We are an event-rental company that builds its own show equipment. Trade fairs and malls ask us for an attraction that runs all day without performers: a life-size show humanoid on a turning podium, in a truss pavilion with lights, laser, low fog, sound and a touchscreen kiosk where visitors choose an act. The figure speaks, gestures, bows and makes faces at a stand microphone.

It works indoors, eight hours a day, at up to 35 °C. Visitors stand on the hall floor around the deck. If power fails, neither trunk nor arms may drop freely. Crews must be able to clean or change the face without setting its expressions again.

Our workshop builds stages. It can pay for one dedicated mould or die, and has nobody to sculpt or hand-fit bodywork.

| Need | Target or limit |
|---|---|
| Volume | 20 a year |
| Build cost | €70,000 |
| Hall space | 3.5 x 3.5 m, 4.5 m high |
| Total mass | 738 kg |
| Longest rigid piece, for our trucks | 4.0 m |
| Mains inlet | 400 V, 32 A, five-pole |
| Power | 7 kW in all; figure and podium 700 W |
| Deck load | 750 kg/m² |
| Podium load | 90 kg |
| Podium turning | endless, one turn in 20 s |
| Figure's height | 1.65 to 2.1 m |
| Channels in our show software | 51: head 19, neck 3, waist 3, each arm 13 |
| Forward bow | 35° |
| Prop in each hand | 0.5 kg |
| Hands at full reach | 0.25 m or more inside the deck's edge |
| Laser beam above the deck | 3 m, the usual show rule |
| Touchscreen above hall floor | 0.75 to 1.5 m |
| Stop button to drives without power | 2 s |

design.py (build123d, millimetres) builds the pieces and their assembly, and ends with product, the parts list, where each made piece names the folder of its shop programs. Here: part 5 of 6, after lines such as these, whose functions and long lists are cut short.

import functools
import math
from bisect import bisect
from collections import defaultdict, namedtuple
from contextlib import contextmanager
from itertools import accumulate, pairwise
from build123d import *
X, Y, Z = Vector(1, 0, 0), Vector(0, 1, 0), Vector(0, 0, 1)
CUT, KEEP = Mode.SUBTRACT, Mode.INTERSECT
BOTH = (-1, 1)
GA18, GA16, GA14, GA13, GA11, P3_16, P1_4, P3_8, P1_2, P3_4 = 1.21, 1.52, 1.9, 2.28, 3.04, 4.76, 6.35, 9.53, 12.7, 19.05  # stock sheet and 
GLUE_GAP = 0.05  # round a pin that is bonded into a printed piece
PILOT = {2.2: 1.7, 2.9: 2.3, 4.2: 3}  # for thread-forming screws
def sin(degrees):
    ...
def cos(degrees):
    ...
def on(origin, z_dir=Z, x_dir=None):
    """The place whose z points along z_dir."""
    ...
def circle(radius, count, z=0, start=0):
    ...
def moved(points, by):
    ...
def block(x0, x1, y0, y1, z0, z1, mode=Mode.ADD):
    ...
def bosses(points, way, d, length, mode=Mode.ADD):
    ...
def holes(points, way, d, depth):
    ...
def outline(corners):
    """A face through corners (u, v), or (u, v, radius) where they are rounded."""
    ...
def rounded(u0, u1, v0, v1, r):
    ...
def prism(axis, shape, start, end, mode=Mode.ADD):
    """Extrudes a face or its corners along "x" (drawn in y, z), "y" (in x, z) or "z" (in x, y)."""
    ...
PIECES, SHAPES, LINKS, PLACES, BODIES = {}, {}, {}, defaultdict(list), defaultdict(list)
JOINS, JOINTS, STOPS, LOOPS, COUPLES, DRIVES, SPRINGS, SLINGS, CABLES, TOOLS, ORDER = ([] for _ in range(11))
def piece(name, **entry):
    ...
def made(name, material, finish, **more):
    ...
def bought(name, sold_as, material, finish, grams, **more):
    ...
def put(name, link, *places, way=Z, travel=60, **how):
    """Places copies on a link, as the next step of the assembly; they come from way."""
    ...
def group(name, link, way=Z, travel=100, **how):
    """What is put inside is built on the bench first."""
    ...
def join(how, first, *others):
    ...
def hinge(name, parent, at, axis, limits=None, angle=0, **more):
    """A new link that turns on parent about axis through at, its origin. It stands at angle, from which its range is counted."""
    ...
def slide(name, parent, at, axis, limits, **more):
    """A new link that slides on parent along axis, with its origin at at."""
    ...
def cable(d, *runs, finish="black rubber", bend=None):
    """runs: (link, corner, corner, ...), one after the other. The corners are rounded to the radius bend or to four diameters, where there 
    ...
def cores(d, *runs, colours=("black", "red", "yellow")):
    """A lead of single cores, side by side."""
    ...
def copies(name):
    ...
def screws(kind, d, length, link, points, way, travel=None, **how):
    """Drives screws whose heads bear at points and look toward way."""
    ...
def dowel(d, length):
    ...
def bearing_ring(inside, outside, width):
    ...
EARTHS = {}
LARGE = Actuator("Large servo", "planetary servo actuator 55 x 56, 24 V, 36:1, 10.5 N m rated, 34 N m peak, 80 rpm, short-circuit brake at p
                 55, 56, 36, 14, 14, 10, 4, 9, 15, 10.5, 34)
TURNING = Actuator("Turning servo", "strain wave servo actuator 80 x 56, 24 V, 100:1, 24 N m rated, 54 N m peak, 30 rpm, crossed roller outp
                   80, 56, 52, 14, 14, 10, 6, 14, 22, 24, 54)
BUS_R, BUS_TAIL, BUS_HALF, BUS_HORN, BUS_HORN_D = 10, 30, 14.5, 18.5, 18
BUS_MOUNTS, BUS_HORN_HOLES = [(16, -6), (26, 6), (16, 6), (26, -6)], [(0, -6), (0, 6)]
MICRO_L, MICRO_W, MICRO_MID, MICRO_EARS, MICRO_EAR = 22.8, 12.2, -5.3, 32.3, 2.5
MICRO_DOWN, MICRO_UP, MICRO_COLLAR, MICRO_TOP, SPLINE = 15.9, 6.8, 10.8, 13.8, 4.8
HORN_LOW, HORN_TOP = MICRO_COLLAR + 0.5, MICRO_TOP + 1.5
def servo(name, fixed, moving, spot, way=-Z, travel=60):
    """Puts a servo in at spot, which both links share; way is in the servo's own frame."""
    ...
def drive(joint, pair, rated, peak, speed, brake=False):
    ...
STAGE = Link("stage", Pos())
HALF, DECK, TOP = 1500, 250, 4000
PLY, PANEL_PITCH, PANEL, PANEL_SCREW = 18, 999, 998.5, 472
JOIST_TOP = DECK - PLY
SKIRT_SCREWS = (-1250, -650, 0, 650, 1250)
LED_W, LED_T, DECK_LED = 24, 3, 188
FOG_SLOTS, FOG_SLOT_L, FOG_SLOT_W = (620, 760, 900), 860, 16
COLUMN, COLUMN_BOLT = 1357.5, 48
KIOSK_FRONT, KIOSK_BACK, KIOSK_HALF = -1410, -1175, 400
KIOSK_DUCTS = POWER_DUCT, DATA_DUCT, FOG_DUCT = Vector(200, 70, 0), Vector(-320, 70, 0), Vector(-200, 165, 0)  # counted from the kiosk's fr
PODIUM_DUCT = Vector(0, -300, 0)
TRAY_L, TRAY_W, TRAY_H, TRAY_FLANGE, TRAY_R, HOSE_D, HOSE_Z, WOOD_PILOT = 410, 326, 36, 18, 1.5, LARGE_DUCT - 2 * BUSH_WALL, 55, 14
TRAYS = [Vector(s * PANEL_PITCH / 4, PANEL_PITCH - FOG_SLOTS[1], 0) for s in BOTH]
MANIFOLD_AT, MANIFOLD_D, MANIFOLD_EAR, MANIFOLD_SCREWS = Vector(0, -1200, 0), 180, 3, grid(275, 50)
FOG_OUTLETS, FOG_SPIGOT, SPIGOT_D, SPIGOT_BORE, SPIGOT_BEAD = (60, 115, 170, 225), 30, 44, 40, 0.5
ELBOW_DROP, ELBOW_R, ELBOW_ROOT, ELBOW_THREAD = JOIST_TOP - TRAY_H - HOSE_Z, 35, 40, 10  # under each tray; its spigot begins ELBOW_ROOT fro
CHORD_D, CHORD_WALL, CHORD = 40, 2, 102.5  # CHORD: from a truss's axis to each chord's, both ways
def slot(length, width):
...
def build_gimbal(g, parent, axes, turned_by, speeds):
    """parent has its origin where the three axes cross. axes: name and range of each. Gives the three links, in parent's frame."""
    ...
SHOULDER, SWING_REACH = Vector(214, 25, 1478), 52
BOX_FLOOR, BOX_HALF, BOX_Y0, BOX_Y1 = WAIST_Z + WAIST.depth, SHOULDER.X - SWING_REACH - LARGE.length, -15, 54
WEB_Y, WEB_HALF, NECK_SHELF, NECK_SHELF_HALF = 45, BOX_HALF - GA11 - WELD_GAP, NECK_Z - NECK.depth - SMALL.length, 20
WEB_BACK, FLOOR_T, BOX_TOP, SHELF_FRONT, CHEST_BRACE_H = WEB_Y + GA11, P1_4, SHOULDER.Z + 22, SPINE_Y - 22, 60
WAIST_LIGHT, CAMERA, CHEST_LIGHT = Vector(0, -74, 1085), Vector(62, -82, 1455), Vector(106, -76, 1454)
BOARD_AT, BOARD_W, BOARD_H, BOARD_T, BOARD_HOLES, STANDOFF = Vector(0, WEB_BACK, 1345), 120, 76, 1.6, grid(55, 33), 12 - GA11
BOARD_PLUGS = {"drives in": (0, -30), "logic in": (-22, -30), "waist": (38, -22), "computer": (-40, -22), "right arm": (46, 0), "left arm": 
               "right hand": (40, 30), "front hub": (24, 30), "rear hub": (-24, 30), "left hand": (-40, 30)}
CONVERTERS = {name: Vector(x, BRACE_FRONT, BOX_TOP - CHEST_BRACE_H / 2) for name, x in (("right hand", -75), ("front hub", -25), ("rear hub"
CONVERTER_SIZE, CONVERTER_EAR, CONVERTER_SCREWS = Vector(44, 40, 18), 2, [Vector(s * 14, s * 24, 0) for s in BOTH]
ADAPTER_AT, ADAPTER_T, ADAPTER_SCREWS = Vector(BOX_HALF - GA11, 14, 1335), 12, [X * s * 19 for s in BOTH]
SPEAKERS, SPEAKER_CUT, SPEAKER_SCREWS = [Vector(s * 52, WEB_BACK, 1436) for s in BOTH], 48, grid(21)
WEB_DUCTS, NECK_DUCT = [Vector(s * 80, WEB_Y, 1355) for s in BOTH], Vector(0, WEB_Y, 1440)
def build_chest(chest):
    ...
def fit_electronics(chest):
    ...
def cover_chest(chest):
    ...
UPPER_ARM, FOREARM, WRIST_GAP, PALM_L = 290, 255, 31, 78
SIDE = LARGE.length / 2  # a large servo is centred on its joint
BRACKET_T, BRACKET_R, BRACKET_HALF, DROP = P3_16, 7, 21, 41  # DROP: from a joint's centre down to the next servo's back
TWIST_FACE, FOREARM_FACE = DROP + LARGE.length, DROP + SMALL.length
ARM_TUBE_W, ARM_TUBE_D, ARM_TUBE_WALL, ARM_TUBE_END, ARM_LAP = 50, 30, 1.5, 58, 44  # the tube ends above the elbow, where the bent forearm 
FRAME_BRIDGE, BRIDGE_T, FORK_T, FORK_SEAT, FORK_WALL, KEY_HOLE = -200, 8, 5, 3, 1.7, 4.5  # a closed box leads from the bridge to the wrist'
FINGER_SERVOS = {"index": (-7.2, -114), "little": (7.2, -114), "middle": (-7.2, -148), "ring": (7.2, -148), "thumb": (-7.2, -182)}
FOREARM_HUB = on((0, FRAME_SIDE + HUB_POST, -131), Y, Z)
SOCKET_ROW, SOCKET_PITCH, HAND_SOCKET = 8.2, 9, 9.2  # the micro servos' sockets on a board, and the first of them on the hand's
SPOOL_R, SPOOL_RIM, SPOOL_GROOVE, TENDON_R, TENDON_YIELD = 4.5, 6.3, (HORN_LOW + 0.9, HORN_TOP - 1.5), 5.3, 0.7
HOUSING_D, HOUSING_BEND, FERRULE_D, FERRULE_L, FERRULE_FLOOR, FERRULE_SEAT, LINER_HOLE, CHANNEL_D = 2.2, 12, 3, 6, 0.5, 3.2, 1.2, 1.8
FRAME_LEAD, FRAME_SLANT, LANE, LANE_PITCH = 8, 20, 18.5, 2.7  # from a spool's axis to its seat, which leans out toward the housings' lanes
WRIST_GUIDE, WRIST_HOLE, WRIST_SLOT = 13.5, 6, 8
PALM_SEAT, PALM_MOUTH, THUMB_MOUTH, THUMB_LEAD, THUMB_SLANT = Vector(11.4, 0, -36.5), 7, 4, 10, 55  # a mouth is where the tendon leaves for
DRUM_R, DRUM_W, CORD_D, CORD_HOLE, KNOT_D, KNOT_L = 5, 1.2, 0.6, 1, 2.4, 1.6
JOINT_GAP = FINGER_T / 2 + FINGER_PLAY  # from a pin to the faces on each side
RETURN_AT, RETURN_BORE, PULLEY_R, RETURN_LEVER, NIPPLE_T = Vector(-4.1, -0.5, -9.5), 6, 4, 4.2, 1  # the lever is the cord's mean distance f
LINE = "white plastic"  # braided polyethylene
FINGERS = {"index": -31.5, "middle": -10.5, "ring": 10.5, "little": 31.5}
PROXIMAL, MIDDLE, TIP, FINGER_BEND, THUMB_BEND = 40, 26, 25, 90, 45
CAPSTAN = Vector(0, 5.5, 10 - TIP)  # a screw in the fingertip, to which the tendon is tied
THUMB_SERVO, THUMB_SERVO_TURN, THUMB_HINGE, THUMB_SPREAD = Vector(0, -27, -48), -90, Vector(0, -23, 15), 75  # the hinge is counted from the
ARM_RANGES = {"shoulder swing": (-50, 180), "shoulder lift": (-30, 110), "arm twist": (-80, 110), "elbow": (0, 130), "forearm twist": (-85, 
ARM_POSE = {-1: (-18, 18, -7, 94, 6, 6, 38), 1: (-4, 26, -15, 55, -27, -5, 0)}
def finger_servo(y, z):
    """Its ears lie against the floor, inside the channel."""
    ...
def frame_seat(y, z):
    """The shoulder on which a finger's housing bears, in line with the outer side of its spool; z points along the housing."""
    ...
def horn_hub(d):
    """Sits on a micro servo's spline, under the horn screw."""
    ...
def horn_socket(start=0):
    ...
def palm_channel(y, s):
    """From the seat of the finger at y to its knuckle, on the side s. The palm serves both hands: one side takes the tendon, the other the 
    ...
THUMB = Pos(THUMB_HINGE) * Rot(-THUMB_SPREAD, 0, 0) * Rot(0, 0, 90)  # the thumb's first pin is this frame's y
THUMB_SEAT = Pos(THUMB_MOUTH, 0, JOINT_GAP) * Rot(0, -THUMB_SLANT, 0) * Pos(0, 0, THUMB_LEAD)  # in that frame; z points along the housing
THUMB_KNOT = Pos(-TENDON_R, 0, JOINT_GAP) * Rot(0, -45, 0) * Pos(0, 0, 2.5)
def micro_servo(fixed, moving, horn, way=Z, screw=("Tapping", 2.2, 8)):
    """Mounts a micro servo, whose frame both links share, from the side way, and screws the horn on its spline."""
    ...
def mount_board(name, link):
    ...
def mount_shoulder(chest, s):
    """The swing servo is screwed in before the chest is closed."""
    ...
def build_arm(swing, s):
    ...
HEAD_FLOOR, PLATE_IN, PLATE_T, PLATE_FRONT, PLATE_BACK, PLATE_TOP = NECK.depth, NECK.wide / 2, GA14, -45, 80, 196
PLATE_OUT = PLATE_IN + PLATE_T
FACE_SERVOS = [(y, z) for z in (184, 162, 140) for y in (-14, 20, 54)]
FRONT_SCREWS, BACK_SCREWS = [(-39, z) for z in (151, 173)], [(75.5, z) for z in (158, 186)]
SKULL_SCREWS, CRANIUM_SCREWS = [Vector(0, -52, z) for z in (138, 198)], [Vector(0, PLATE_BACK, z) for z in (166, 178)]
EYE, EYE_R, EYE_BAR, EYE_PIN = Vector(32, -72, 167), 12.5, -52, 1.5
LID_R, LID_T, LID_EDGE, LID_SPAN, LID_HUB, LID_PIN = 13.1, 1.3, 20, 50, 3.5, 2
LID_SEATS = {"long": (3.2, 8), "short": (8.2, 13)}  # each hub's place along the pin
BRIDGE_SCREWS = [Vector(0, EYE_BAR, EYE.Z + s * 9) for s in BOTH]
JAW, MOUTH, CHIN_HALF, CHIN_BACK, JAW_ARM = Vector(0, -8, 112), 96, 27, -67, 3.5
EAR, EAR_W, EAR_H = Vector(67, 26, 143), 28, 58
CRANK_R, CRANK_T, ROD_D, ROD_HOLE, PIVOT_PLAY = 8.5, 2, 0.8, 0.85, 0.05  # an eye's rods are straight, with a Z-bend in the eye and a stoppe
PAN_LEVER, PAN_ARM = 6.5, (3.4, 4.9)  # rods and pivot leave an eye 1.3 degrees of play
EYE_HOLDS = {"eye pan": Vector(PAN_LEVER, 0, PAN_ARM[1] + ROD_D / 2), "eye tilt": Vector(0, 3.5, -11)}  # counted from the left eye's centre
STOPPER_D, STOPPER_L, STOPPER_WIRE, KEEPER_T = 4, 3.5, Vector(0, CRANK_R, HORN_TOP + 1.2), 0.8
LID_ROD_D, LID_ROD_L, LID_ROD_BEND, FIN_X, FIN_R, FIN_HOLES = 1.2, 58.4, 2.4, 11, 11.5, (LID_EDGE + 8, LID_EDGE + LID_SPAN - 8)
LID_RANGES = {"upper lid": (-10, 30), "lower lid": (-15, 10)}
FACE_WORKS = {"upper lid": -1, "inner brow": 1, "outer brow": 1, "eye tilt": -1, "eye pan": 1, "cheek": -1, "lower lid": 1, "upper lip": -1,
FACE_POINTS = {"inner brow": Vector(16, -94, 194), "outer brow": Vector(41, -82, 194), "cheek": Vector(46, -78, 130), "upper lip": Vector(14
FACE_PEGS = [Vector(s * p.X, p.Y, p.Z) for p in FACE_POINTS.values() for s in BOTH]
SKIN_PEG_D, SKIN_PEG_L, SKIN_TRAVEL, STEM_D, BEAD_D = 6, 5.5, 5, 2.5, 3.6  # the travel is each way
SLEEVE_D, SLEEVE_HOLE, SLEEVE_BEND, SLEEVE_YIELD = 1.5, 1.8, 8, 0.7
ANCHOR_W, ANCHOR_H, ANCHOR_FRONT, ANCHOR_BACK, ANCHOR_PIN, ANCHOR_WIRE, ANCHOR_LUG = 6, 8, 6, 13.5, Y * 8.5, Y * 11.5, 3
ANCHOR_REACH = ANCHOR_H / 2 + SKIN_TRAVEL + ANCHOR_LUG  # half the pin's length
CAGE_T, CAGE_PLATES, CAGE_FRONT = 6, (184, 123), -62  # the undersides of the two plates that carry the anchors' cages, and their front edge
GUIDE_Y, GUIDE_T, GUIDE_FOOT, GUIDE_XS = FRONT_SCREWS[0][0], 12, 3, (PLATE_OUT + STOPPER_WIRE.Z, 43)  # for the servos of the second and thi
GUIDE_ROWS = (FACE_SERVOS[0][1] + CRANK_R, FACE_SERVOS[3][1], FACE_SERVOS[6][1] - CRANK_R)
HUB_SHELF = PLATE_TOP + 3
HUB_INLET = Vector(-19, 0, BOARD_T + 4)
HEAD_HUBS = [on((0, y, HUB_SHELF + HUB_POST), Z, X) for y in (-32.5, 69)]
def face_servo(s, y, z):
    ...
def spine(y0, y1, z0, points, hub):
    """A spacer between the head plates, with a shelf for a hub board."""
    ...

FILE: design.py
@made("Eye frame", "PA12", "black plastic")
def make_eye_frame():
    w, run = ANCHOR_W / 2 + 0.2, ANCHOR_REACH - ANCHOR_LUG
    with BuildPart() as frame:
        spine(PLATE_FRONT, -33, 130, FRONT_SCREWS, HEAD_HUBS[0])
        block(-9, 9, EYE_BAR, PLATE_FRONT, CAGE_PLATES[1], 204)
        block(-EYE.X - 2.5, EYE.X + 2.5, EYE_BAR, PLATE_FRONT - 0.2, EYE.Z - 4, EYE.Z + 4)
        for p in FACE_PEGS:
            low, back = CAGE_PLATES[p.Z < EYE.Z], p.Y + ANCHOR_BACK + 0.2
            block(0, p.X + math.copysign(w, p.X), CAGE_FRONT, PLATE_FRONT - 0.2, low, low + CAGE_T)
            block(p.X - w, p.X + w, back, CAGE_FRONT, low, low + CAGE_T)
            block(p.X - w, p.X + w, back, back + CAGE_T, p.Z - ANCHOR_REACH, max(p.Z + ANCHOR_REACH, low + CAGE_T))
            for t in BOTH:
                prism("z", [(p.X - w, back), (p.X + w, back), (p.X + w, p.Y + ANCHOR_FRONT, 3), (p.X - w, p.Y + ANCHOR_FRONT, 3)], p.Z + t * run, p.Z + t * ANCHOR_REACH)
        holes(moved(FACE_PEGS, ANCHOR_PIN - Z * ANCHOR_REACH), Z, LID_PIN + GLUE_GAP, 2 * ANCHOR_REACH)
        holes(moved(FACE_PEGS, ANCHOR_WIRE + Z * run), Z, SLEEVE_HOLE, ANCHOR_LUG)
        for s in BOTH:
            prism("z", [(s * EYE.X - 2.5, EYE_BAR), (s * EYE.X + 2.5, EYE_BAR), (s * EYE.X + 1.2, EYE.Y + 6), (s * EYE.X + 1.2, EYE.Y), (s * EYE.X - 1.2, EYE.Y), (s * EYE.X - 1.2, EYE.Y + 6)], EYE.Z - 1.5, EYE.Z + 1.5)
            bosses([(s * EYE.X, EYE.Y, EYE.Z - 1.5)], Z, 4.4, 3)
            holes([(s * EYE.X, EYE.Y, EYE.Z - 1.5)], Z, EYE_PIN + PIVOT_PLAY, 3)
        holes(SKULL_SCREWS, Y, PILOT[2.9], 11)
        holes(BRIDGE_SCREWS, Y, PILOT[2.2], 9)
    return frame.part


@made("Head spacer", "PA12", "black plastic")
def make_head_spacer():
    with BuildPart() as spacer:
        spine(71, PLATE_BACK, 152, BACK_SCREWS, HEAD_HUBS[1])
        holes(CRANIUM_SCREWS, -Y, PILOT[2.9], 9)
    return spacer.part


def guide_line(row, column):
    """The middle of a sleeve's hole in the left wire guide, and its way back toward the crank."""
    middle = Vector(GUIDE_XS[column - 1], GUIDE_Y, GUIDE_ROWS[row])
    return middle, (Vector(GUIDE_XS[0], FACE_SERVOS[column][0] + MICRO_MID, middle.Z) - middle).normalized()


@made("Wire guide", "PA12", "black plastic")
def make_wire_guide():
    y0, y1, end = GUIDE_Y - GUIDE_T / 2, GUIDE_Y + GUIDE_T / 2, GUIDE_XS[-1] + 3
    with BuildPart() as guide:  # the steel sleeves of the skin's wires are bonded into it with epoxy; the rods of eyes and lids pass between its arms
        block(PLATE_OUT, PLATE_OUT + GUIDE_FOOT, y0, y1, min(GUIDE_ROWS), max(GUIDE_ROWS))
        for row, (z, half, columns) in enumerate(zip(GUIDE_ROWS, (2.5, 1.8, 2.5), ((1, 2), (2,), (1, 2)))):
            prism("y", [(PLATE_OUT, z - half), (end, z - half, 1.5), (end, z + half, 1.5), (PLATE_OUT, z + half)], y0, y1)
            for middle, way in (guide_line(row, column) for column in columns):
                holes([middle - way * GUIDE_T], way, SLEEVE_HOLE, 2 * GUIDE_T)
        holes([(PLATE_OUT, y, z) for y, z in FRONT_SCREWS], X, 2.6, GUIDE_FOOT)
    return guide.part


@made("Eye cross", "resin", "white plastic")
def make_eye_cross():
    with BuildPart() as cross:
        block(-5, 5, -5, 2.5, -4.2, 4.2)
        prism("z", slot(2 * PAN_LEVER + 3, 3), *PAN_ARM)
        Cylinder(2.5, 3.4, mode=CUT)
        prism("z", [(-2.5, 0), (2.5, 0), (2.5, 1.3), (3.6, 2.5), (-3.6, 2.5), (-2.5, 1.3)], -1.7, 1.7, CUT)
        Cylinder((EYE_PIN + GLUE_GAP) / 2, 10, mode=CUT)
        holes([(-5, 0, 0)], X, EYE_PIN + PIVOT_PLAY, 10)
        holes([(s * PAN_LEVER, 0, PAN_ARM[0]) for s in BOTH], Z, ROD_HOLE, PAN_ARM[1] - PAN_ARM[0])
    return cross.part


@made("Eyeball", "resin", "#a9c8dc plastic")
def make_eyeball():
    with BuildPart() as room:
        Sphere(10, rotation=(0, 0, 90))
        block(-8.5, 8.5, -20, 20, -20, 20, KEEP)
        for s in BOTH:
            bosses([X * s * 5.2], X * s, 4.5, 10, CUT)
    with BuildPart() as ball:
        Sphere(EYE_R, rotation=(0, 0, 90))
        add(room.part, mode=CUT)
        block(-20, 20, 3.5, 20, -20, 20, CUT)
        block(-20, 20, -1, 20, 3, 20, CUT)  # the pan rod's way, under the upper lid
        holes([(-20, 0, 0)], X, EYE_PIN + GLUE_GAP, 40)
        holes([(0, 0, 0)], Z, 2.4, 20)  # the upright pin goes in here
        holes([(0, 2, -EYE_R)], Z, ROD_HOLE, 4)
        holes([(0, -EYE_R, 0)], Y, 5, 0.8)  # pupil
    return ball.part


@piece("Eye pin", bought="ISO2338 1.5x8", finish="steel")
def make_eye_pin():
    return dowel(EYE_PIN, 8)


@piece("Lid pin", bought="ISO2338 2x32", finish="steel")
def make_lid_pin():
    return dowel(LID_PIN, 32)


def eyelid(seat):
    """An upper lid about the eye's centre, with its hub toward -x."""
    x0, x1 = (x - EYE.X for x in seat)
    with BuildPart() as lid:
        with BuildSketch(mode=Mode.PRIVATE) as blade:
            Circle(LID_R + LID_T)
            Polygon((x0, 1.5), (x1, 1.5), (x1, LID_HUB + 0.7), (-8, LID_HUB + 0.7), (-8, 8), (x0, 8), align=None)
            Circle(LID_R, mode=CUT)
            Polygon((x0, 1.5), (x1, 1.5), (x1, LID_HUB + 0.7), (12, LID_HUB + 0.7), (12, 20), (x0, 20), align=None, mode=KEEP)
        revolve(Rot(180 - LID_EDGE - LID_SPAN, 0, 0) * blade.sketch, Axis.X, LID_SPAN)
        bosses([X * x0], X, 2 * LID_HUB, x1 - x0)
        holes([X * x0], X, LID_PIN + PIVOT_PLAY, x1 - x0)
        fin = FIN_X - EYE.X - CRANK_T / 2
        revolve(Rot(180 - LID_EDGE - LID_SPAN, 0, 0) * outline(rounded(fin, fin + CRANK_T, 6, FIN_R + 2, 0)), Axis.X, LID_SPAN)
        holes([(fin, -FIN_R * cos(angle), FIN_R * sin(angle)) for angle in FIN_HOLES], X, LID_ROD_D + PIVOT_PLAY, CRANK_T)
    return lid.part


@made("Long eyelid", "resin", "#cfd0d2 paint")
def make_long_eyelid():
    return eyelid(LID_SEATS["long"])

@made("Short eyelid", "resin", "#cfd0d2 paint")
def make_short_eyelid():
    return eyelid(LID_SEATS["short"])


def lid_rod_line():
    """Its corners (x, z): a step through the fin at z = 0, and one through the crank."""
    crank = PLATE_OUT + HORN_TOP - CRANK_T / 2
    return [(FIN_X - 3.7, -5), (FIN_X - 3.7, 0), (FIN_X + 3.2, 0), (crank - 3.2, LID_ROD_L), (crank + 3.7, LID_ROD_L), (crank + 3.7, LID_ROD_L + 5)]


@made("Lid rod", "spring steel", "steel")
def make_lid_rod():
    return bent_rod(lid_rod_line(), LID_ROD_D, LID_ROD_BEND)


@made("Lid bridge", "PA12", "black plastic")
def make_lid_bridge():
    ear = [(EYE_BAR, EYE.Z - LID_HUB), (EYE_BAR, EYE.Z + LID_HUB), (EYE.Y - LID_HUB, EYE.Z + LID_HUB, 3), (EYE.Y - LID_HUB, EYE.Z - LID_HUB, 3)]
    with BuildPart() as bridge:
        block(-16, 16, EYE_BAR - SEAT, EYE_BAR, EYE.Z - 4, EYE.Z + 4)
        block(-5, 5, EYE_BAR - SEAT, EYE_BAR, EYE.Z - 13, EYE.Z + 13)
        for x0, x1 in ((-16, -13.2), (-3, 3), (13.2, 16)):
            prism("x", ear, x0, x1)
        holes([(-16, EYE.Y, EYE.Z)], X, LID_PIN + GLUE_GAP, 32)
        holes(BRIDGE_SCREWS, -Y, 2.6, SEAT)
    return bridge.part


@made("Face crank", "resin", "white plastic")
def make_face_crank():
    with BuildPart() as crank:
        horn_hub(8)
        prism("z", [(-3.5, 0), (3.5, 0), (2, CRANK_R + 2, 1.9), (-2, CRANK_R + 2, 1.9)], HORN_TOP - CRANK_T, HORN_TOP)
        horn_socket()
        holes([(0, CRANK_R, HORN_TOP)], -Z, LID_ROD_D + PIVOT_PLAY, CRANK_T)
    return crank.part


@bought("Wire stopper", "swivelling linkage stopper 4 x 3.5 for 0.8 mm wire, with its M2 grub screw and a 1.2 mm stud", "brass", "brass", 0.3)
def make_wire_stopper():
    with BuildPart() as stopper:
        bosses([(0, 0, 0)], Z, STOPPER_D, STOPPER_L)
        bosses([(0, 0, 0)], -Z, LID_ROD_D, CRANK_T + KEEPER_T + 0.4)
        holes([(-STOPPER_D / 2, 0, STOPPER_WIRE.Z - HORN_TOP)], X, ROD_D + 0.2, STOPPER_D)
        prism("z", [(p.X, p.Y) for p in circle(0.5, 6)], STOPPER_L - 0.8, STOPPER_L, CUT)
    return stopper.part


@bought("Stopper keeper", "push-on keeper 3 x 0.8 for a 1.2 mm stud", "spring steel", "steel", 0.04)
def make_stopper_keeper():
    return bearing_ring(LID_ROD_D, 3, KEEPER_T)


def eye_hold(s, work):
    return Vector(s * EYE_HOLDS[work].X, EYE_HOLDS[work].Y, EYE_HOLDS[work].Z)


def fin_hole(up):
    """Where the rod takes hold of an upper (1) or lower (-1) lid, counted from the lids' axis."""
    return Vector(0, -cos(FIN_HOLES[1]), up * sin(FIN_HOLES[1])) * FIN_R


def crank_way(work, y, z):
    """The way that a crank points at rest. A lid's leans so far that its rod fits."""
    up = FACE_WORKS[work]
    if work not in LID_RANGES:
        return Z * up
    reach = Vector(0, EYE.Y - y - MICRO_MID, EYE.Z - z) + fin_hole(-up)
    return reach.normalized().rotate(Axis.X, -up * math.degrees(math.acos((reach.length ** 2 + CRANK_R ** 2 - LID_ROD_L ** 2) / (2 * reach.length * CRANK_R))))


def build_head(head):
    put("Neck cover", head, travel=130)
    screws("Button", 3, 10, head, [(0, p.X, HEAD_FLOOR + SEAT) for p in NECK_COVER_SCREWS], Z)
    jaw = hinge("jaw", head, JAW, X, (0, 10), flexes="Face skin-1")
    cranks = {}
    with group("head frame", head, travel=60):
        put("Head plate", head, Pos(-PLATE_OUT, 0))
        with group("eye frame", head, X, 60):
            frame, anchors = put("Eye frame", head), {}
            for s, (work, p) in ((s, entry) for entry in FACE_POINTS.items() for s in BOTH):
                at = Vector(s * p.X, p.Y, p.Z)
                link = anchors[s, work] = slide(f"{sided(s).lower()} {work}", head, at, Z, (-SKIN_TRAVEL, SKIN_TRAVEL))
                anchor = put("Skin anchor", link, way=-Y, travel=20)
                join("glue", frame, put("Anchor pin", head, Pos(at + ANCHOR_PIN - Z * ANCHOR_REACH), way=Z * math.copysign(1, p.Z - EYE.Z), travel=2 * ANCHOR_REACH + 1))
                STOPS.extend({"joint": link.name, "at": t * SKIN_TRAVEL, "between": [anchor, frame]} for t in BOTH)
        put("Head spacer", head, way=X)
        drive(jaw, servo("Bus servo", head.at(Pos(JAW)), jaw, on((0, 0, 0), X, Y), Z), 0.8, 2.4, 200)
        put("Head plate", head, Pos(PLATE_IN, 0), way=X, travel=4)
        for s in BOTH:
            middle = Pos(0, 0, GUIDE_ROWS[1])
            put("Wire guide", head, middle * Rot(0, 90 - 90 * s, 0) * middle.inverse(), way=X * s)
            screws("Tapping", 2.2, 13, head, [(s * (PLATE_OUT + GUIDE_FOOT), y, z) for y, z in FRONT_SCREWS], X * s)
            screws("Tapping", 2.2, 9.5, head, [(s * PLATE_OUT, y, z) for y, z in BACK_SCREWS], X * s)
            screws("Button", 2.5, 6, head, [JAW + Vector(s * PLATE_OUT, x, y) for x, y in BUS_MOUNTS[:2]], X * s)
            for work, (y, z) in zip(FACE_WORKS, FACE_SERVOS):
                seat, name = head.at(face_servo(s, y, z)), f"{sided(s).lower()} {work}"
                way = crank_way(work, y, z)
                crank = hinge(f"{name} crank", seat, (0, 0, 0), Z, angle=math.degrees(math.atan2(way.Y, -s * way.Z)))
                cranks[s, work] = (crank, micro_servo(seat, crank, "Face crank", screw=("Cap", 2, 5)))
                if work not in LID_RANGES:
                    stopper = put("Wire stopper", crank, Pos(0, CRANK_R, HORN_TOP), travel=5)
                    join("press", stopper, put("Stopper keeper", crank, Pos(0, CRANK_R, HORN_TOP - CRANK_T - KEEPER_T - 0.1), way=-Z, travel=2))
        for hub in HEAD_HUBS:
            mount_board("Hub board", head.at(hub))
    for s in BOTH:
        screws("Button", 3, 6, head, [(s * PLATE_OUT, y, HEAD_FLOOR - NECK.base / 2) for y in HEAD_SCREWS], X * s, 50)

    def wire(s, work, joint, axis):
        """A stiff rod leads from a crank to what it moves."""
        (crank, pair), anchor = cranks[s, work], eye_hold(s, work)
        along = joint.point(anchor) - crank.point(STOPPER_WIRE)
        ratio = head.way(axis.cross(anchor)).dot(along) * axis.cross(anchor).length / (crank.way(-X).dot(along) * CRANK_R)
        COUPLES.append({"follows": crank.name, "drive": joint.name, "ratio": round(ratio, 2), "cable": True})
        drive(joint, pair, 0.12 * abs(ratio), 0.37 * abs(ratio), 300)

    for s in BOTH:
        eye, centre = sided(s).lower(), Vector(s * EYE.X, EYE.Y, EYE.Z)
        pan = hinge(f"{eye} eye pan", head, centre, Z, (-30, 30))
        tilt = hinge(f"{eye} eye tilt", pan, (0, 0, 0), X, (-40, 40))
        with group(f"{eye} eye", head, -Y, 30):
            cross, ball = put("Eye cross", pan), put("Eyeball", tilt, way=-Y)
            for t in BOTH:
                join("glue", ball, put("Eye pin", tilt, on(X * t * 3, X * t), way=X * t, travel=12))
        join("glue", cross, put("Eye pin", pan, Pos(0, 0, -4), travel=20))
        wire(s, "eye pan", pan, Z)
        wire(s, "eye tilt", tilt, X)
    lids = {}
    with group("eyelids", head, -Y, 40):
        bridge = put("Lid bridge", head)
        for s in BOTH:
            for work, sense in zip(LID_RANGES, (1, -1)):
                lid = lids[s, work, sense] = hinge(f"{sided(s).lower()} {work}", head, Vector(s * EYE.X, EYE.Y, EYE.Z), X * sense, LID_RANGES[work])
                spot = Rot(0, 90 - 90 * s, 0) * Rot(0 if s == sense else 2 * LID_EDGE + LID_SPAN, 0, 0)
                put("Short eyelid" if s == sense else "Long eyelid", lid, spot, way=Z * sense - Y, travel=20)
        join("glue", bridge, put("Lid pin", head, on((-16, EYE.Y, EYE.Z), X), way=X, travel=60))
    screws("Tapping", 2.2, 9.5, head, moved(BRIDGE_SCREWS, -Y * SEAT), -Y)
    for (s, work, sense), lid in lids.items():
        crank, pair = cranks[s, work]
        rod, pin = hinge(f"{lid.name} rod", lid, fin_hole(sense) + X * s * (FIN_X - EYE.X), X), crank.point((0, CRANK_R, HORN_TOP - CRANK_T / 2))
        reach = (rod.place.inverse() * Pos(pin)).position
        put("Lid rod", rod, on(-X * s * FIN_X, reach - X * reach.X, X * s), travel=0, in_place="threaded")
        LOOPS.append({"between": [rod.name, crank.name], "at": pin, "axis": head.way(X)})
        ratio = FIN_R * sin(FIN_HOLES[1] - LID_RANGES[work][1]) / CRANK_R  # the least, with the lid shut
        drive(lid, pair, 0.12 * ratio, 0.37 * ratio, 250)
    bone = put("Jaw", jaw.at(Pos(-JAW)), way=-Y, travel=100)
    for s in BOTH:
        screws("Button", 2.5, 6, jaw, [(s * (BUS_HORN + JAW_ARM), 0, z) for _, z in BUS_HORN_HOLES], X * s)
    turn = math.degrees(math.asin(SKIN_TRAVEL / CRANK_R))
    for (s, work), link in anchors.items():
        crank, pair = cranks[s, work]
        COUPLES.append({"follows": crank.name, "drive": link.name, "ratio": round(-s * FACE_WORKS[work] * turn / SKIN_TRAVEL, 1), "cable": True})
        drive(link, pair, 120 / CRANK_R * SLEEVE_YIELD, 370 / CRANK_R * SLEEVE_YIELD, 40)
    skull = put("Skull", head, way=-Y, travel=120)
    screws("Tapping", 2.9, 13, head, moved(SKULL_SCREWS, -Y * SEAT), -Y)
    join("snap", put("Face skin", head, way=-Y, travel=120), skull, bone)  # its pegs button over the anchors' beads, dry
    with group("cranium", head, Y, 180):
        cranium = put("Cranium", head)
        for s in BOTH:
            join("glue", cranium, put("Ear", head, on((s * EAR.X, EAR.Y, EAR.Z), X * s, Y), way=X * s))
    screws("Tapping", 2.9, 13, head, moved(CRANIUM_SCREWS, Y * SEAT), Y)


# ================================================================ cables, tendons and wires

FLOOR = 8  # where cables lie under the deck
EARTH_WIRE = "#9acd32 plastic"


def riser(d, start, x, y, *then, aside=0):
    """Three leads: from start along the floor, up the inner chord of the column at the signs x and y, and on from the coupler in the roof."""
    lying = lambda away, z=COUPLER_D / 2: Vector(x * (COLUMN - CHORD - away), y * (COLUMN - CHORD + aside), z)
    far, top = COUPLER_AWAY + COUPLER_L, COUPLER_Z + COUPLER_L
    cable(d, start, (STAGE, lying(far + 150, FLOOR), lying(far + 40), lying(far - COUPLER_GRIP)))
    cable(d, (STAGE, lying(COUPLER_AWAY + COUPLER_GRIP), lying(0), lying(0, COUPLER_Z + COUPLER_GRIP)))
    cable(d, (STAGE, lying(0, top - COUPLER_GRIP), lying(0, top + 4.5 * d), *then))


def wire_kiosk(kiosk):
    """Gives the ways from the distribution box and from the show computer down to the floor."""
    side, far, top, low = BOX_AT.X + BOX_SIZE.X / 2, BOX_AT.X - BOX_SIZE.X / 2, SHELF_TOP + BOX_SIZE.Z, FLOOR - DECK
    right, left, woofer = RACK_AT.X + RACK_W / 2, RACK_AT.X - RACK_W / 2, 355

    def from_box(dx, dy, z, end=low):
        x, y = POWER_DUCT.X + dx, POWER_DUCT.Y + dy
        return kiosk, (side, y + 80, z), (x, y + 80, z), (x, y, z), (x, y, end)

    def from_computer(dy, z):
        return kiosk, (left, DATA_DUCT.Y + 20 + dy, z), DATA_DUCT + Vector(0, dy, z), DATA_DUCT + Vector(0, dy, low)

    cable(14, (kiosk, INLET_AT - X * 20, (side, INLET_AT.Y, INLET_AT.Z)))
    cable(5, (kiosk, STOP_AT - X * 47, (side - 20, STOP_AT.Y, STOP_AT.Z), (side - 20, STOP_AT.Y, top)))
    cable(4, (kiosk, (side, 200, 380), (KIOSK_EARTH.X, 200, 380), (KIOSK_EARTH.X, 120, 360)), EARTHS["kiosk"], finish=EARTH_WIRE)
    cable(4, (kiosk, (side, 215, 460), (DOOR_EARTH.X, 215, 460), (DOOR_EARTH.X, 215, 510)), EARTHS["door"], finish=EARTH_WIRE)
    cable(3, (kiosk, (side, 200, KIOSK_LED), (KIOSK_HALF, 200, KIOSK_LED)))
    for k, z in enumerate(SHELF_TOP + z + CONTROLLER_H / 2 - 4 for z in UNIT_ZS):  # mains for computer and controllers, and the lines between them
        cable(6, (kiosk, *([(far, 130, z)] if z < top else [(far + 15, 130, top), (far + 15, 130, z)]), (right, 130, z)))
        if k:
            y, out = 104 + 9 * k, left - 24 - 6 * k
            cable(4, (kiosk, (left, y, 398), (out, y, 398), (out, y, z), (left, y, z)))
    cable(3, (kiosk, (far, 220, FAN_AT.Z), (far - 40, 220, FAN_AT.Z - 90), (FAN_AT.X + FAN_W / 2 + 20, 220, FAN_AT.Z - 30), (FAN_AT.X + FAN_W / 2, 220, FAN_AT.Z - 30)))  # with slack for the door
    screen = (SCREEN * Pos(0, SCREEN_H / 2, 0)).position
    cable(6, (kiosk, (20, 170, top), (20, 170, 700), screen + Vector(20, 45, -24), screen + X * 20))
    cable(6, (kiosk, (left, 141, 380), (left - 55, 141, 380), (left - 55, 141, 700), (-60, 170, 715), screen + Vector(-20, 45, -24), screen - X * 20))
    cable(6, from_box(-14, -8, 480, 110), (kiosk, (FOGGER_AT.X + 140, POWER_DUCT.Y - 8, 110)))
    out = lambda dx, dz: [(COVER_DUCT.X + dx, 190, COVER_DUCT.Z + dz), (COVER_DUCT.X + dx, 320, COVER_DUCT.Z + dz), (COVER_DUCT.X + dx, 320, woofer)]
    cable(7, (kiosk, (side, 190, COVER_DUCT.Z), *out(-4, 0)))
    cable(5, (kiosk, (RACK_AT.X, 175, SHELF_TOP + RACK_H), (RACK_AT.X, 175, SHELF_TOP + RACK_H + 30), (COVER_DUCT.X - 12, 190, 590), *out(-12, 12)))
    for s in BOTH:  # the speakers' lines come from the subwoofer and rise inside the front columns
        z, over, duct = ROOF - 130, BEAM_Z + 20, POWER_DUCT + Vector(s * 4, -16, 0)
        riser(5, (kiosk, *out(9 + 3 * s, -4)[::-1], duct + Z * (COVER_DUCT.Z - 4), duct + Z * low), s, -1,
              (s * (COLUMN - 80), -COLUMN, over), (s * 1203, -COLUMN, over), (s * 1203, -COLUMN, z), (s * (SPEAKER_X + SPEAKER_W / 2), -COLUMN, z), aside=3.2 * (s < 0))
    return from_box, from_computer


def lay_fog_hoses(kiosk):
    neck = CANISTER_AT + Vector(0, 40, 285)
    cable(4, (kiosk, neck, neck + Z * 28, (100, neck.Y, neck.Z + 28), (100, neck.Y, FOGGER_AT.Z + 150)), finish="clear")
    cable(HOSE_D, (kiosk, FOG_DUCT + Z * (FOG_MOUTH + KIOSK_T), FOG_DUCT - Z * (PLY + MANIFOLD_EAR)), finish="grey rubber")
    for root, *corners, end in hose_ways():  # from cuff to cuff
        cable(HOSE_D, (STAGE, root + Y * (FOG_SPIGOT + 1), *corners, end + (corners[-1] - end).normalized() * (ELBOW_ROOT + FOG_SPIGOT + 1)), finish="grey rubber")


def wire_podium(podium):
    ring, servo_back, terminals, lane = SHELF_Z - 50, PODIUM_SERVO + Z * SHELF_Z, SUPPLY_AT + Vector(96, 0, 35), CONTROL_AT.X - 15
    cable(8, (podium, terminals + Y * 30, (lane, terminals.Y + 30, terminals.Z), (lane, 78, terminals.Z)))
    inlet, outlet = (LOGIC_AT + Vector(-20, s * LOGIC_SIZE.Y / 2, 22) for s in (1, -1))
    cable(6, (podium, terminals - Y * 15, terminals + Vector(50, -15, 0), (205, terminals.Y - 15, inlet.Z), (inlet.X, 170, inlet.Z), inlet))  # mains, looped on from the drives' supply
    cable(4, (podium, outlet, outlet - Y * 40, (CONTROL_AT.X + 28, outlet.Y - 40, outlet.Z), (CONTROL_AT.X + 28, -78, outlet.Z)))
    cable(8, (podium, (CONTROL_AT.X - 40, 0, 55), (5, 2, 55), (5, 2, ring)))
    cable(4, (podium, (CONTROL_AT.X - 40, 20, 65), (-6, 2, 65), (-6, 2, ring)))
    cable(6, (podium, (CONTROL_AT.X, 78, 55), (CONTROL_AT.X, PODIUM_SERVO.Y, 55), (2, PODIUM_SERVO.Y, 55), servo_back + X * 2))
    cable(3, (podium, (0, 8, ring), (0, 8, 85), (-3, PODIUM_SERVO.Y + 1.7, 85), servo_back + Vector(-3, 1.7, 0)))
    cable(3, (podium, SENSOR_AT + Z * (WHEEL_Z - 77), SENSOR_AT + Z * 95, (-40, 0, 95), (-3, PODIUM_SERVO.Y - 1.7, 95), servo_back + Vector(-3, -1.7, 0)))
    (angle, z), r = STRIP_LEAD, DRUM_D / 2
    at = lambda radius, z: on_drum(angle, z, radius).position
    cable(3, (podium, (CONTROL_AT.X + 15, 78, 65), (CONTROL_AT.X + 15, 225, 65), (-200, 225, 65), at(r - 50, z + PODIUM_BASE), at(r + 14, z + PODIUM_BASE), at(r + 14, PODIUM_LED), at(r + LED_T, PODIUM_LED)))


def wire_stage():
    kiosk, podium = STAGE.at(Pos(0, KIOSK_FRONT, DECK)), STAGE.at(Pos(0, 0, DECK))
    from_box, from_computer = wire_kiosk(kiosk)
    lay_fog_hoses(kiosk)
    wire_podium(podium)

    def into_podium(dx, z, *then):
        return podium, (dx, PODIUM_DUCT.Y, FLOOR - DECK), (dx, PODIUM_DUCT.Y, z), *then

    cable(8, from_box(10, 0, 440), into_podium(-12, 35, (185, -250, 35), (185, SUPPLY_AT.Y - 30, 35), SUPPLY_AT + Vector(96, -30, 35)))
    cable(5, from_box(-8, 14, 410), into_podium(12, 50, (280, -230, 50), (280, -78, 50)))
    cable(6, from_computer(12, 385), into_podium(0, 70, (0, -7, 70), (0, -7, SHELF_Z - 50)))
    riser(10, from_box(10, -11, 470), 1, 1, (COLUMN - 65, COLUMN, BEAM_Z + 45), (COLUMN - 260, COLUMN, BEAM_Z + 20), *[(-x, -y, z) for x, y, z in to_light(LIGHTS[0], -1)])
    for d, start, y, aside in ((9, from_box(0, 6, 495), 1, 0), (6, from_computer(-12, 365), -1, -2.8)):  # mains and video for the LED panels
        riser(d, start, -1, y, (-COLUMN, y * COLUMN, BEAM_Z + 60), (-COLUMN, y * COLUMN, TOP - 80), (-COLUMN, y * HALF, TOP - 80), aside=aside)
    for start, way, name in ((from_box(18, 6, 420), (STAGE, (480, SKIRT_SCREWS[0], FLOOR)), "deck"),
                             (from_box(18, -5, 400), (STAGE, (420, -1305, FLOOR), (COLUMN, -COLUMN, FLOOR), (COLUMN, -COLUMN, DECK + 22)), "truss"),
                             (from_box(3, 19, 425), into_podium(16, SHELF_Z + 4), "podium")):
        cable(4, start, way, EARTHS[name], finish=EARTH_WIRE)
    cable(3, from_box(-10, -17, 372, DECK_LED - 6 - DECK), (STAGE, (POWER_DUCT.X, -1440, DECK_LED - 6), (POWER_DUCT.X, -HALF, DECK_LED - 6)))
    for s in BOTH:  # the lead of the slots' strips enters a tray at its corner, and goes on from strip to strip
        level, corner = JOIST_TOP - TRAY_H / 2, Vector(s * (FOG_SLOTS[1] + TRAY_W / 2 - 2.4), 2.4 - TRAYS[1].X - TRAY_L / 2, 0)
        into, beside = Vector(-s, 1, 0), corner + Vector(s * 30, -4, 0)
        tail = lambda x, y: [(s * (x + 3), y, level), (s * (x + 3), y, DECK - 7), (s * (x - FOG_SLOT_W / 2 + LED_T), y, DECK - 7)]
        cable(3, from_box(-17, 3 + 2 * s, 364), (STAGE, beside + Z * FLOOR, beside + Z * level, corner - into * 4 + Z * level, corner + into * 15 + Z * level, *tail(FOG_SLOTS[-1], -400)))
        for a, b in pairwise(FOG_SLOTS):
            cable(3, (STAGE, *tail(b, -380)[::-1], *tail(a, -400)))


def to_light(x, end):
    """From inside the front beam down to one end of the light at x."""
    y, z = CHORD - COLUMN - 50, ROOF + CHORD_D / 2 - HOOK_FOOT - 18
    return [(x + end * 125, y, BEAM_Z), (x + end * 125, y, z), (x + end * 92, y, z)]


def safety_wire(hanger, d=3):
    """A steel bond from a hung unit, over the chord and back; without its eyes and shackles."""
    r = CHORD_D / 2 + d + 1
    over = [(0, r * cos(a), HOOK_FOOT + r * sin(a)) for a in range(0, 181, 45)]
    cable(d, (hanger, (0, 30, 0), *over, (0, -30, 0)), finish="steel")


def wire_roof():
    sides = [STAGE.at(Rot(0, 0, 90 * k)) for k in range(5)]
    for k, (side, following) in enumerate(pairwise(sides)):
        lane = Vector(0, CHORD - COLUMN, BEAM_Z - CHORD) + (Z - Y).normalized() * TIED
        drops = [[(x, y, lane.Z + 10), *down] for (x, y, _), *down in (to_light(LIGHTS[0], 1), to_light(LIGHTS[1], -1))]
        cable(ROOF_LEAD, (side, *drops[0][::-1], lane + X * (ROOF_TIES[0] - 30), lane + X * (ROOF_TIES[-1] + 30), *drops[1]))
        if k != 1:
            cable(ROOF_LEAD, (side, *to_light(LIGHTS[1], 1)[::-1], (COLUMN - 50, 50 - COLUMN, BEAM_Z)), (following, *to_light(LIGHTS[0], -1)))
            cable(8, (side, (HALF - 90, -HALF, TOP - 120), (HALF - 90, 90 - HALF, TOP - 120), (HALF, 90 - HALF, TOP - 120)))
    under = ROOF + CHORD_D / 2 - HOOK_FOOT
    for side in sides[:4]:
        for x in LIGHTS:
            safety_wire(side.at(Pos(x, CHORD - COLUMN, under)))
        for x in PANEL_HOOKS[::2]:
            safety_wire(side.at(on((x + SADDLE_L, -HALF, BEAM_Z + CHORD), Y, X)), 5)
    for s in BOTH:
        safety_wire(STAGE.at(Pos(s * SPEAKER_HOOKS, CHORD - COLUMN, under)))
    safety_wire(STAGE.at(Pos(CHORD, LASER_HOOKS + 13, under) * Rot(0, 0, 90)))
    cable(7, (STAGE, (LIGHTS[0] + 60, CHORD - COLUMN + 65, ROOF - 60), (LIGHTS[0] + 60, -1100, ROOF - 60), (-60, -1000, ROOF - 60), (-60, LASER_Y - 135, ROOF - 85), (-60, LASER_Y - 83, ROOF - 136)))


PLUG_Y = WEB_BACK + STANDOFF + BOARD_T + 4
PLUG_OUT = PLUG_Y + 30  # where the leads have turned, behind their plugs


def plug(name):
    """Where a cable meets the power board, and where it has left its plug."""
    x, z = BOARD_PLUGS[name]
    return [Vector(-x, y, BOARD_AT.Z + z) for y in (PLUG_Y, PLUG_OUT)]


def converter(name, end):
    """The terminals of a converter: end -1 is its input, below, and 1 its output."""
    terminal = CONVERTERS[name] + Vector(0, -10, end * CONVERTER_SIZE.Y / 2)
    return [terminal, terminal + Z * end * 20]

def wire_body(soles, chest):
    table, turn, top, clipped = LINKS["podium"], LINKS["waist turn"], WHEEL_Z + P1_2 + 6, PODIUM_H - TABLE_T - CLIP_H / 2
    port = lambda x, z: [Vector(x, 7, z), Vector(x, -12, z)]  # on the robot computer's front
    for d, y, aside, end in ((8, 7.5, Vector(2, -1, 0), [(30, PLUG_OUT, 1262), *plug("drives in")[::-1]]),
                             (4, 1, Vector(-4, 2.5, 0), [(44, PLUG_OUT - 4, 1262), *plug("logic in")[::-1]]),
                             (4, -3.5, Vector(-4.3, -1.6, 0), [(88, -45, 1200), (55, -35, 1262), *port(30, 1300)[::-1]])):  # drives, logic with CAN, network
        leg = soles.at(Pos(aside))
        cable(d, (table, (y / 3, y / 2, SHELF_Z + 10), (y / 3, y / 2, top), (45, y, top), (92, y, top), (LEG_X + aside.X, LEG_Y + aside.Y, top)),
              (leg, (LEG_X, LEG_Y, 40), (LEG_X, LEG_Y, 945), (LEG_X, PLATE_MID.Y, 975), (LEG_X, PLATE_MID.Y, 1030), (88, 68, 1100)), (chest.at(Pos(aside)), (95, 30, 1160), *([(60, 80, 1215)] if y > 0 else [])), (chest, *end))
    cable(MIC_LEAD, (table, (-2, -3.5, SHELF_Z + 10), (-2, -3.5, top), (45, -8.5, top), (100, -8.5, top), (95, -60, clipped), (0, -100, clipped), MIC_AT + Y * 40 + Z * clipped,
                     MIC_AT + Z * (clipped - 12), MIC_AT + Z * (PODIUM_H + MIC_POLE_L)))
    pitch, roll = WAIST_Z - WAIST.centres, WAIST_Z + WAIST.centres
    cable(6, (chest, *plug("waist"), (-40, PLUG_OUT - 8, roll + 14), (-40, 30, roll + 14), (-25, 20, roll + 11)))
    cable(5, (chest, (-26, 0, roll - 9), (-50, -22, roll - 25), (-80, -35, 1120)), (turn, (-45, -55, pitch - WAIST_Z + 15), (-24, -52, pitch - WAIST_Z), (-24, -27.5, pitch - WAIST_Z)))
    cable(5, (turn, (-24, 27.5, pitch - WAIST_Z), (-24, 52, pitch - WAIST_Z), (-7, 52, 979 - WAIST_Z)),  # down beside the spring's peg, to a slack loop under it
          (soles, (2, 68, 958), (40, 75, 958), (40, 110, 955), (0, 110, 955), (0, SPINE_Y + TURNING.d / 2 - 3, 955)))
    cable(4, (chest, *plug("computer"), (76, PLUG_OUT, 1350), (76, 22, 1350), (57.5, 22, 1350)))
    for p in SPEAKERS:
        cable(3, (chest, (p.X / 2, 12, 1400), (p.X / 2, 2, 1425), (p.X, 2, p.Z), (p.X, WEB_BACK - 32, p.Z)))
    cable(3, (chest, (40, 7, 1385), (45, -30, 1395), (CAMERA.X, -45, CAMERA.Z), CAMERA + Y * 14))
    cores(1, (chest, (52, 7, 1375), (70, -30, 1385), (CHEST_LIGHT.X, -45, 1400), (CHEST_LIGHT.X, -50, CHEST_LIGHT.Z), CHEST_LIGHT))
    cores(1, (chest, *port(-45, 1305), (-45, -50, 1270), (-85, -35, 1190), (-40, -55, 1160)), (soles, (-85, -55, 1100), (-45, -64, WAIST_LIGHT.Z), WAIST_LIGHT - X * 45))  # with slack for the waist
    ports = ADAPTER_AT - X * ADAPTER_T
    cable(3, (chest, (57.5, 22, ports.Z), (ports.X, 22, ports.Z)))
    for k, (name, at) in enumerate(CONVERTERS.items()):  # each converter's feed, and the bus line that goes on beside its output
        duct = WEB_DUCTS[at.X > 0] + Vector(3 if k % 3 else -3, 0, 0) * math.copysign(1, -at.X) + Z * 4
        cable(3, (chest, *plug(name), (duct.X, PLUG_OUT, duct.Z), (duct.X, -20, duct.Z), *converter(name, -1)[::-1]))
        cable(2, (chest, ports + Y * (3 * k - 18), ports + Vector(-8 - 3 * k, 3 * k - 18, 0), (at.X + 8, -34, 1420), (at.X + 8, -34, BOX_TOP + 8), *converter(name, 1)[::-1]))
    neck, head = LINKS["neck turn"], LINKS["neck tilt"]
    cable(4, (chest, *plug("neck"), (0, PLUG_OUT, NECK_DUCT.Z), (0, SPINE_Y, NECK_DUCT.Z), (0, SPINE_Y, NECK_SHELF)))
    cable(3, (chest, (-20, SPINE_Y, NECK_SHELF + 21), (-40, SPINE_Y, NECK_SHELF + 21)), (neck, (-36, 36, -62), (-16, 36, -NECK.centres), (-16, 20, -NECK.centres)))
    cable(3, (neck, (-16, -20, -NECK.centres), (-18, -34, -NECK.centres), (-32, -28, -10)), (head, (-33, -22, 20), (-35, -12, NECK.centres), (-20, -12, NECK.centres)))
    for name, hub, aside in zip(("front hub", "rear hub"), HEAD_HUBS, (-2.2, 2.2)):
        inlet, over = (hub * Pos(HUB_INLET)).position, HUB_SHELF + 32
        cable(4, (chest, *converter(name, 1)), (chest.at(Pos(0, aside)), (48, -12, 1522), (48, 25, 1530), (31, 46, 1560)), (head.at(Pos(aside, aside)), (29, 29, 10), (24, 33, 90), (0, 37, 116), (0, 37, over)),
              (head, (inlet.X, inlet.Y, over), inlet))


def wire_head(head):
    front, back = (hub.position for hub in HEAD_HUBS)
    level = front.Z + BOARD_T + 2
    cores(1, (head, (3, back.Y, level), (3, back.Y, level + 10), (-8, 34.5, level + 10), (-8, 34.5, 122), (-4, JAW.Y + BUS_TAIL, JAW.Z + 2)))
    for s in BOTH:
        side = sided(s).lower()
        for k, (work, (y, z)) in enumerate(zip(FACE_WORKS, FACE_SERVOS)):
            row, column = divmod(k, 3)
            x, end = s * (7 + 2.5 * row), 1 if column == 0 else -1
            lane, hub = y + end * 15, back.Y - 9 if column == 2 else front.Y + 9
            cores(0.7, (head, (x * (1 + (column == 1)), hub, level), (x, lane, level + column % 2), (x, lane, z + 8), (x, y + end * MICRO_L / 2, z)))
            hook, own = (LINKS[f"{side} {work} crank"], STOPPER_WIRE), lambda p: Vector(s * p.X, p.Y, p.Z)
            if work in EYE_HOLDS:
                cable(ROD_D, hook, (LINKS[f"{side} {work}"], eye_hold(s, work)), finish="steel")
            elif work in FACE_POINTS:  # from 12 before the crank to the guide the sleeve is a steel tube, in which the wire can't buckle; from there it is a close-wound coil
                middle, way = guide_line(row, column)
                pin, rear, front = Vector(GUIDE_XS[0], y + MICRO_MID, z + FACE_WORKS[work] * CRANK_R), middle + way * (GUIDE_T / 2 + 2), middle - way * (GUIDE_T / 2 + 4)
                lug = FACE_POINTS[work] + ANCHOR_WIRE + Z * (ANCHOR_REACH - ANCHOR_LUG)
                over = Vector(lug.X, lug.Y, max(lug.Z + ANCHOR_LUG + SLEEVE_BEND + 1, middle.Z + 5 * (row == 2)))
                bow = [] if over.Z == middle.Z else [Vector((2 * over.X + front.X) / 3, over.Y + 14, over.Z)]
                sleeve = (head, *map(own, (pin + (rear - pin).normalized() * 12, rear, front, *bow, over, lug)))
                cable(SLEEVE_D, sleeve, finish="steel", bend=SLEEVE_BEND)
                cable(ROD_D, hook, sleeve, (LINKS[f"{side} {work}"], ANCHOR_WIRE), finish="steel", bend=SLEEVE_BEND)


def wire_arm(chest, s):
    swing, lift, upper, elbow, forearm, wrist, hand = (LINKS[f"{sided(s).lower()} {name}"] for name in ARM_RANGES)
    arm, back, duct = sided(s).lower(), Vector(s * BOX_HALF, SHOULDER.Y, SHOULDER.Z), WEB_DUCTS[s > 0] - Z * 3
    cable(6, (chest, *plug(f"{arm} arm"), (duct.X + s * 3, PLUG_OUT, duct.Z), (duct.X + s * 3, back.Y, duct.Z), (s * 79, back.Y, back.Z), back))
    cable(4, (chest, *converter(f"{arm} hand", 1), (s * 75, back.Y, BOX_TOP + 10), (s * 80, back.Y, back.Z + 3), back + Z * 3))  # it goes on in the same sleeve
    cable(6, (chest, back + X * s), (swing, (-s * 24, 0, 0)))
    socket = -DROP - LARGE.length / 2
    cable(5, (swing, (0, SIDE - 2, 0)), (lift, (0, -SIDE - 15, 0), (0, -SIDE - 15, socket), (0, -LARGE.d / 2 + 1, socket)))
    cable(5, (lift, (0, 0, -DROP - 5)), (upper, (0, 0, 24 - UPPER_ARM)))
    bent = ARM_POSE[s][3]
    loop = [(0, 35 * cos(a), -UPPER_ARM - 35 * sin(a)) for a in range(-10, bent + 30, 35)]
    bight = ARM_TUBE_END + 35 + round(35 * math.radians(ARM_RANGES["elbow"][1] - bent) / 2) - UPPER_ARM  # slack in the tube, which the elbow draws out as it bends
    cable(5, (upper, (-19, 6, 26 - UPPER_ARM), (-19, 6, bight), (13, 6, bight), (13, 6, ARM_TUBE_END - 6 - UPPER_ARM), (4, 25, 24 - UPPER_ARM), *loop), (elbow, (0, 20, -31), (0, 0, -31), (0, 0, -DROP - 4)))
    hub = FOREARM_HUB.position.Y + BOARD_T + 2.6
    cable(4, (elbow, (0, 0, -DROP - 5)), (forearm, (0, 0, -FOREARM_FACE - 9), (0, hub + 3, -FOREARM_FACE - 9), (0, hub, -FOREARM_FACE - 30)), bend=9)
    sockets = [Vector(t * SOCKET_ROW, hub, FOREARM_HUB.position.Z + HAND_SOCKET + k * SOCKET_PITCH) for t in (-1, 1) for k in (2, 1, 0)]
    for socket, (y, z) in zip(sockets, FINGER_SERVOS.values()):
        base, last = finger_servo(y, z).position.X - MICRO_DOWN, max(b for b, c in FINGER_SERVOS.values() if c == z) + MICRO_W / 2
        cores(0.7, (forearm, socket, socket + Y * 3, (-5, hub + 3, socket.Z - 2), (-16.5, 21, min(z + y / 3, -106)), (base - 1.6, last + 1.5, z + y / 3), (base - 1.6, y + 2, z + y / 3), (base, y, z + y / 3)))
    down = lambda x, *start: (forearm, *(start or [(x, hub - 0.5, -155)]), (x, 21, FRAME_BRIDGE - 10))
    across = lambda t: [(forearm, (s * WRIST_GUIDE + t * 1.2, 16.5 - t * 1.2, 15 - FOREARM)), (wrist, *[(s * WRIST_GUIDE + t * 1.2, WRIST_GUIDE - t * 1.2, z) for z in (-6, -20)])]
    cores(1, down(6.5), (forearm, (6.5, 16, 22 - FOREARM), (6.5, BUS_R, 20 - FOREARM)))
    cores(0.8, down(-6.5), *across(-1), (hand, (s * 14, 14, -3), (s * BUS_R, 13, -6)))
    cores(0.7, down(10, sockets[-1], sockets[-1] + Y * 3, (14, hub + 2, -128), (14, hub - 1, -165)), *across(1),
          (hand, (s * 11.5, 11.5, 6), (s * 12, 10.8, -4), (s * 11.2, 10.8, -12), (s * 11.2, 10.8, -32), (0, 10.8, -32), (0, 3, -50), (0, 0, -60), (0, THUMB_SERVO.Y - MICRO_MID + MICRO_L / 2, -60)))


def string_fingers(s):
    """Each finger's tendon, its housing, and its return cord."""
    # Each housing has 20 mm more for the wrist's range, which bows in the forearm's shell; drawn without it
    arm, inward = sided(s).lower(), -s
    forearm, wrist, hand = (LINKS[f"{arm} {name}"] for name in list(ARM_RANGES)[4:])
    for k, (finger, (y, z)) in enumerate(FINGER_SERVOS.items()):
        links = [LINKS[name] for name in (f"{arm} {finger}", f"{arm} {finger} 2", f"{arm} {finger} 3") if name in LINKS]
        row, side, seat = k // 2, math.copysign(1, y), frame_seat(y, z)
        lane, out = LANE - row * LANE_PITCH, lambda length: (seat * Pos(0, 0, length)).position
        arm_run = [out((lane - seat.position.X) / sin(FRAME_SLANT))]
        if finger == "thumb":
            guide, base = Vector(inward * WRIST_GUIDE, side * (WRIST_GUIDE + 1.4), 0), LINKS[f"{arm} thumb swing"].at(THUMB)
            arm_run.append(Vector((3 * lane + guide.X) / 4, side * 16, FRAME_BRIDGE - 22))
            foot, lead = base.at(THUMB_SEAT), [(hand, (inward * 15, -22, -1)), (base.at(THUMB_SEAT), Z * 13)]
            pull, back = (base, (THUMB_MOUTH, 0, JOINT_GAP)), (base, THUMB_KNOT.position, (-TENDON_R, 0, JOINT_GAP))
        else:
            guide = Vector(inward * (PALM_SEAT.X + LANE_PITCH / 2) + (0.5 - row) * LANE_PITCH, side * (WRIST_GUIDE - 1.5), 0)
            arm_run.append(Vector(lane, seat.position.Y, FRAME_BRIDGE - 16 + 1.2 * row))
            front, rear = (palm_channel(FINGERS[finger], t) for t in (inward, s))
            foot = hand.at(Pos(front[0]))
            lead, pull, back = [(foot, Z * 28)], (hand, *front[1:]), (hand, *rear)
        way = [(forearm, *arm_run, guide + Z * (13 + 1.2 * row - FOREARM)), (wrist, guide - Z * 8, guide - Z * 20), *lead]
        cable(HOUSING_D, (forearm, out(FERRULE_FLOOR)), *way, (foot, Z * FERRULE_FLOOR), finish="steel", bend=HOUSING_BEND)
        spans = [(link, (TENDON_R, 0, -JOINT_GAP), (TENDON_R, 0, JOINT_GAP - length)) for link, length in zip(links[:-1], (PROXIMAL, MIDDLE))]
        cable(CORD_D, (LINKS[f"{arm} {finger} spool"], (0, side * SPOOL_R, sum(SPOOL_GROOVE) / 2)), (forearm, seat.position), *way, (foot, (0, 0, 0)), pull, *spans,
              (links[-1], (TENDON_R, 0, -JOINT_GAP), (TENDON_R, 0, CAPSTAN.Z), (1.1, 0, CAPSTAN.Z)), finish=LINE, bend=HOUSING_BEND)
        cable(CORD_D, back, (links[0], (RETURN_AT.X, RETURN_AT.Y, -JOINT_GAP)), (LINKS[f"{arm} {finger} nipple"], -Z * NIPPLE_T), finish=LINE)


# ================================================================ the whole, in its order of assembly

def build():
    build_deck()
    soles = build_podium()
    build_legs(soles)
    waist_centre, neck_centre = Pos(0, SPINE_Y, WAIST_Z), Pos(0, SPINE_Y, NECK_Z)
    waist = build_gimbal(WAIST, soles.at(waist_centre), (("waist turn", (-45, 45)), ("waist pitch", (-30, 40)), ("waist roll", (-30, 30))), 0, (60, 30))
    chest = waist[2].at(waist_centre.inverse())
    build_chest(chest)
    neck = build_gimbal(NECK, chest.at(neck_centre), (("neck turn", (-60, 60)), ("neck nod", (-20, 20)), ("neck tilt", (-30, 30))), -9, (120, 90))
    swings = {s: mount_shoulder(chest, s) for s in BOTH}
    fit_electronics(chest)
    cover_legs(soles)
    cover_pelvis(soles)
    cover_chest(chest)
    build_head(neck[2])
    for s in BOTH:
        build_arm(swings[s], s)
    build_microphone(soles)
    build_kiosk()
    build_pavilion()
    wire_stage()
    wire_roof()
    wire_body(soles, chest)
    wire_head(neck[2])
    for s in BOTH:
        wire_arm(chest, s)
        string_fingers(s)


build()

if __name__ == "__main__":
    assembly = Compound(children=[
        *copies("Earth washer"),  # Earth washer
        *copies("Earth lug"),  # Earth lug
        *copies("Window bush"),  # Window bush
        *copies("Large bush"),  # Large bush
        *copies("Small bush"),  # Small bush
        *copies("Lead bush"),  # Lead bush
        *copies("Large servo case"),  # Large servo case
        *copies("Large servo output"),  # Large servo output
        *copies("Small servo case"),  # Small servo case
        *copies("Small servo output"),  # Small servo output
        *copies("Braked servo case"),  # Braked servo case
        *copies("Braked servo output"),  # Braked servo output
        *copies("Turning servo case"),  # Turning servo case
        *copies("Turning servo output"),  # Turning servo output
        *copies("Bus servo case"),  # Bus servo case
        *copies("Bus servo output"),  # Bus servo output
        *copies("Micro servo case"),  # Micro servo case
        *copies("Micro servo output"),  # Micro servo output
        *copies("Deck bearer"),  # Deck bearer
        *copies("Deck joist"),  # Deck joist
        *copies("Edge joist"),  # Edge joist
        *copies("Vent noggin"),  # Vent noggin
        *copies("Column noggin"),  # Column noggin
        *copies("Deck leg"),  # Deck leg
        *copies("Levelling foot"),  # Levelling foot
        *copies("Tee nut"),  # Tee nut
        *copies("Corner panel"),  # Corner panel
        *copies("Vent panel"),  # Vent panel
        *copies("Kiosk panel"),  # Kiosk panel
        *copies("Centre panel"),  # Centre panel
        *copies("Fog tray"),  # Fog tray
        *copies("Fog elbow"),  # Fog elbow
        *copies("Fog elbow nut"),  # Fog elbow nut
        *copies("Hose cuff"),  # Hose cuff
        *copies("Hose clip"),  # Hose clip
        *copies("Fog manifold"),  # Fog manifold
        *copies("Front skirt"),  # Front skirt
        *copies("Side skirt"),  # Side skirt
        *copies("Deck light strip"),  # Deck light strip
        *copies("Vent light strip"),  # Vent light strip
        *copies("Column chord"),  # Column chord
        *copies("Beam chord"),  # Beam chord
        *copies("Corner post"),  # Corner post
        *copies("Column brace"),  # Column brace
        *copies("Beam brace"),  # Beam brace
        *copies("Column base"),  # Column base
        *copies("End plate"),  # End plate
        *copies("Column head"),  # Column head
        *copies("Corner plate"),  # Corner plate
        *copies("Cable gland"),  # Cable gland
        *copies("Mains coupler"),  # Mains coupler
        *copies("Signal coupler"),  # Signal coupler
        *copies("Coupler clip"),  # Coupler clip
        *copies("Cable tie"),  # Cable tie
        *copies("Beam seat"),  # Beam seat
        *copies("Hook"),  # Hook
        *copies("Hook saddle"),  # Hook saddle
        *copies("LED tiles"),  # LED tiles
        *copies("LED panel"),  # LED panel
        *copies("Fascia corner"),  # Fascia corner
        *copies("Moving light base"),  # Moving light base
        *copies("Moving light yoke"),  # Moving light yoke
        *copies("Moving light head"),  # Moving light head
        *copies("Stage speaker"),  # Stage speaker
        *copies("Stage speaker left"),  # Stage speaker left
        *copies("Laser projector"),  # Laser projector
        *copies("Kiosk body"),  # Kiosk body
        *copies("Kiosk floor"),  # Kiosk floor
        *copies("Kiosk shelf"),  # Kiosk shelf
        *copies("Rack upright"),  # Rack upright
        *copies("Screen tray"),  # Screen tray
        *copies("Kiosk door"),  # Kiosk door
        *copies("Kiosk cover"),  # Kiosk cover
        *copies("Kiosk hatch"),  # Kiosk hatch
        *copies("Touchscreen"),  # Touchscreen
        *copies("Touchscreen glass"),  # Touchscreen glass
        *copies("Kiosk light strip"),  # Kiosk light strip
        *copies("Subwoofer"),  # Subwoofer
        *copies("Fog machine"),  # Fog machine
        *copies("Fog canister"),  # Fog canister
        *copies("Distribution box"),  # Distribution box
        *copies("Show computer"),  # Show computer
        *copies("Show controller"),  # Show controller
        *copies("Kiosk fan"),  # Kiosk fan
        *copies("Stop button"),  # Stop button
        *copies("Stop button nut"),  # Stop button nut
        *copies("Mains inlet"),  # Mains inlet
        *copies("Podium base"),  # Podium base
        *copies("Podium pillar"),  # Podium pillar
        *copies("Podium shelf"),  # Podium shelf
        *copies("Podium drum"),  # Podium drum
        *copies("Podium hatch"),  # Podium hatch
        *copies("Podium rim"),  # Podium rim
        *copies("Podium light strip"),  # Podium light strip
        *copies("Bearing shim"),  # Bearing shim
        *copies("Slewing bearing outer"),  # Slewing bearing outer
        *copies("Slewing bearing inner"),  # Slewing bearing inner
        *copies("Podium hub"),  # Podium hub
        *copies("Podium wheel"),  # Podium wheel
        *copies("Table spacer"),  # Table spacer
        *copies("Turntable"),  # Turntable
        *copies("Hole plug"),  # Hole plug
        *copies("Large pinion"),  # Large pinion
        *copies("Slip ring"),  # Slip ring
        *copies("Home sensor"),  # Home sensor
        *copies("Power supply"),  # Power supply
        *copies("Logic supply"),  # Logic supply
        *copies("Drive contactor"),  # Drive contactor
        *copies("Cable clip"),  # Cable clip
        *copies("Microphone foot"),  # Microphone foot
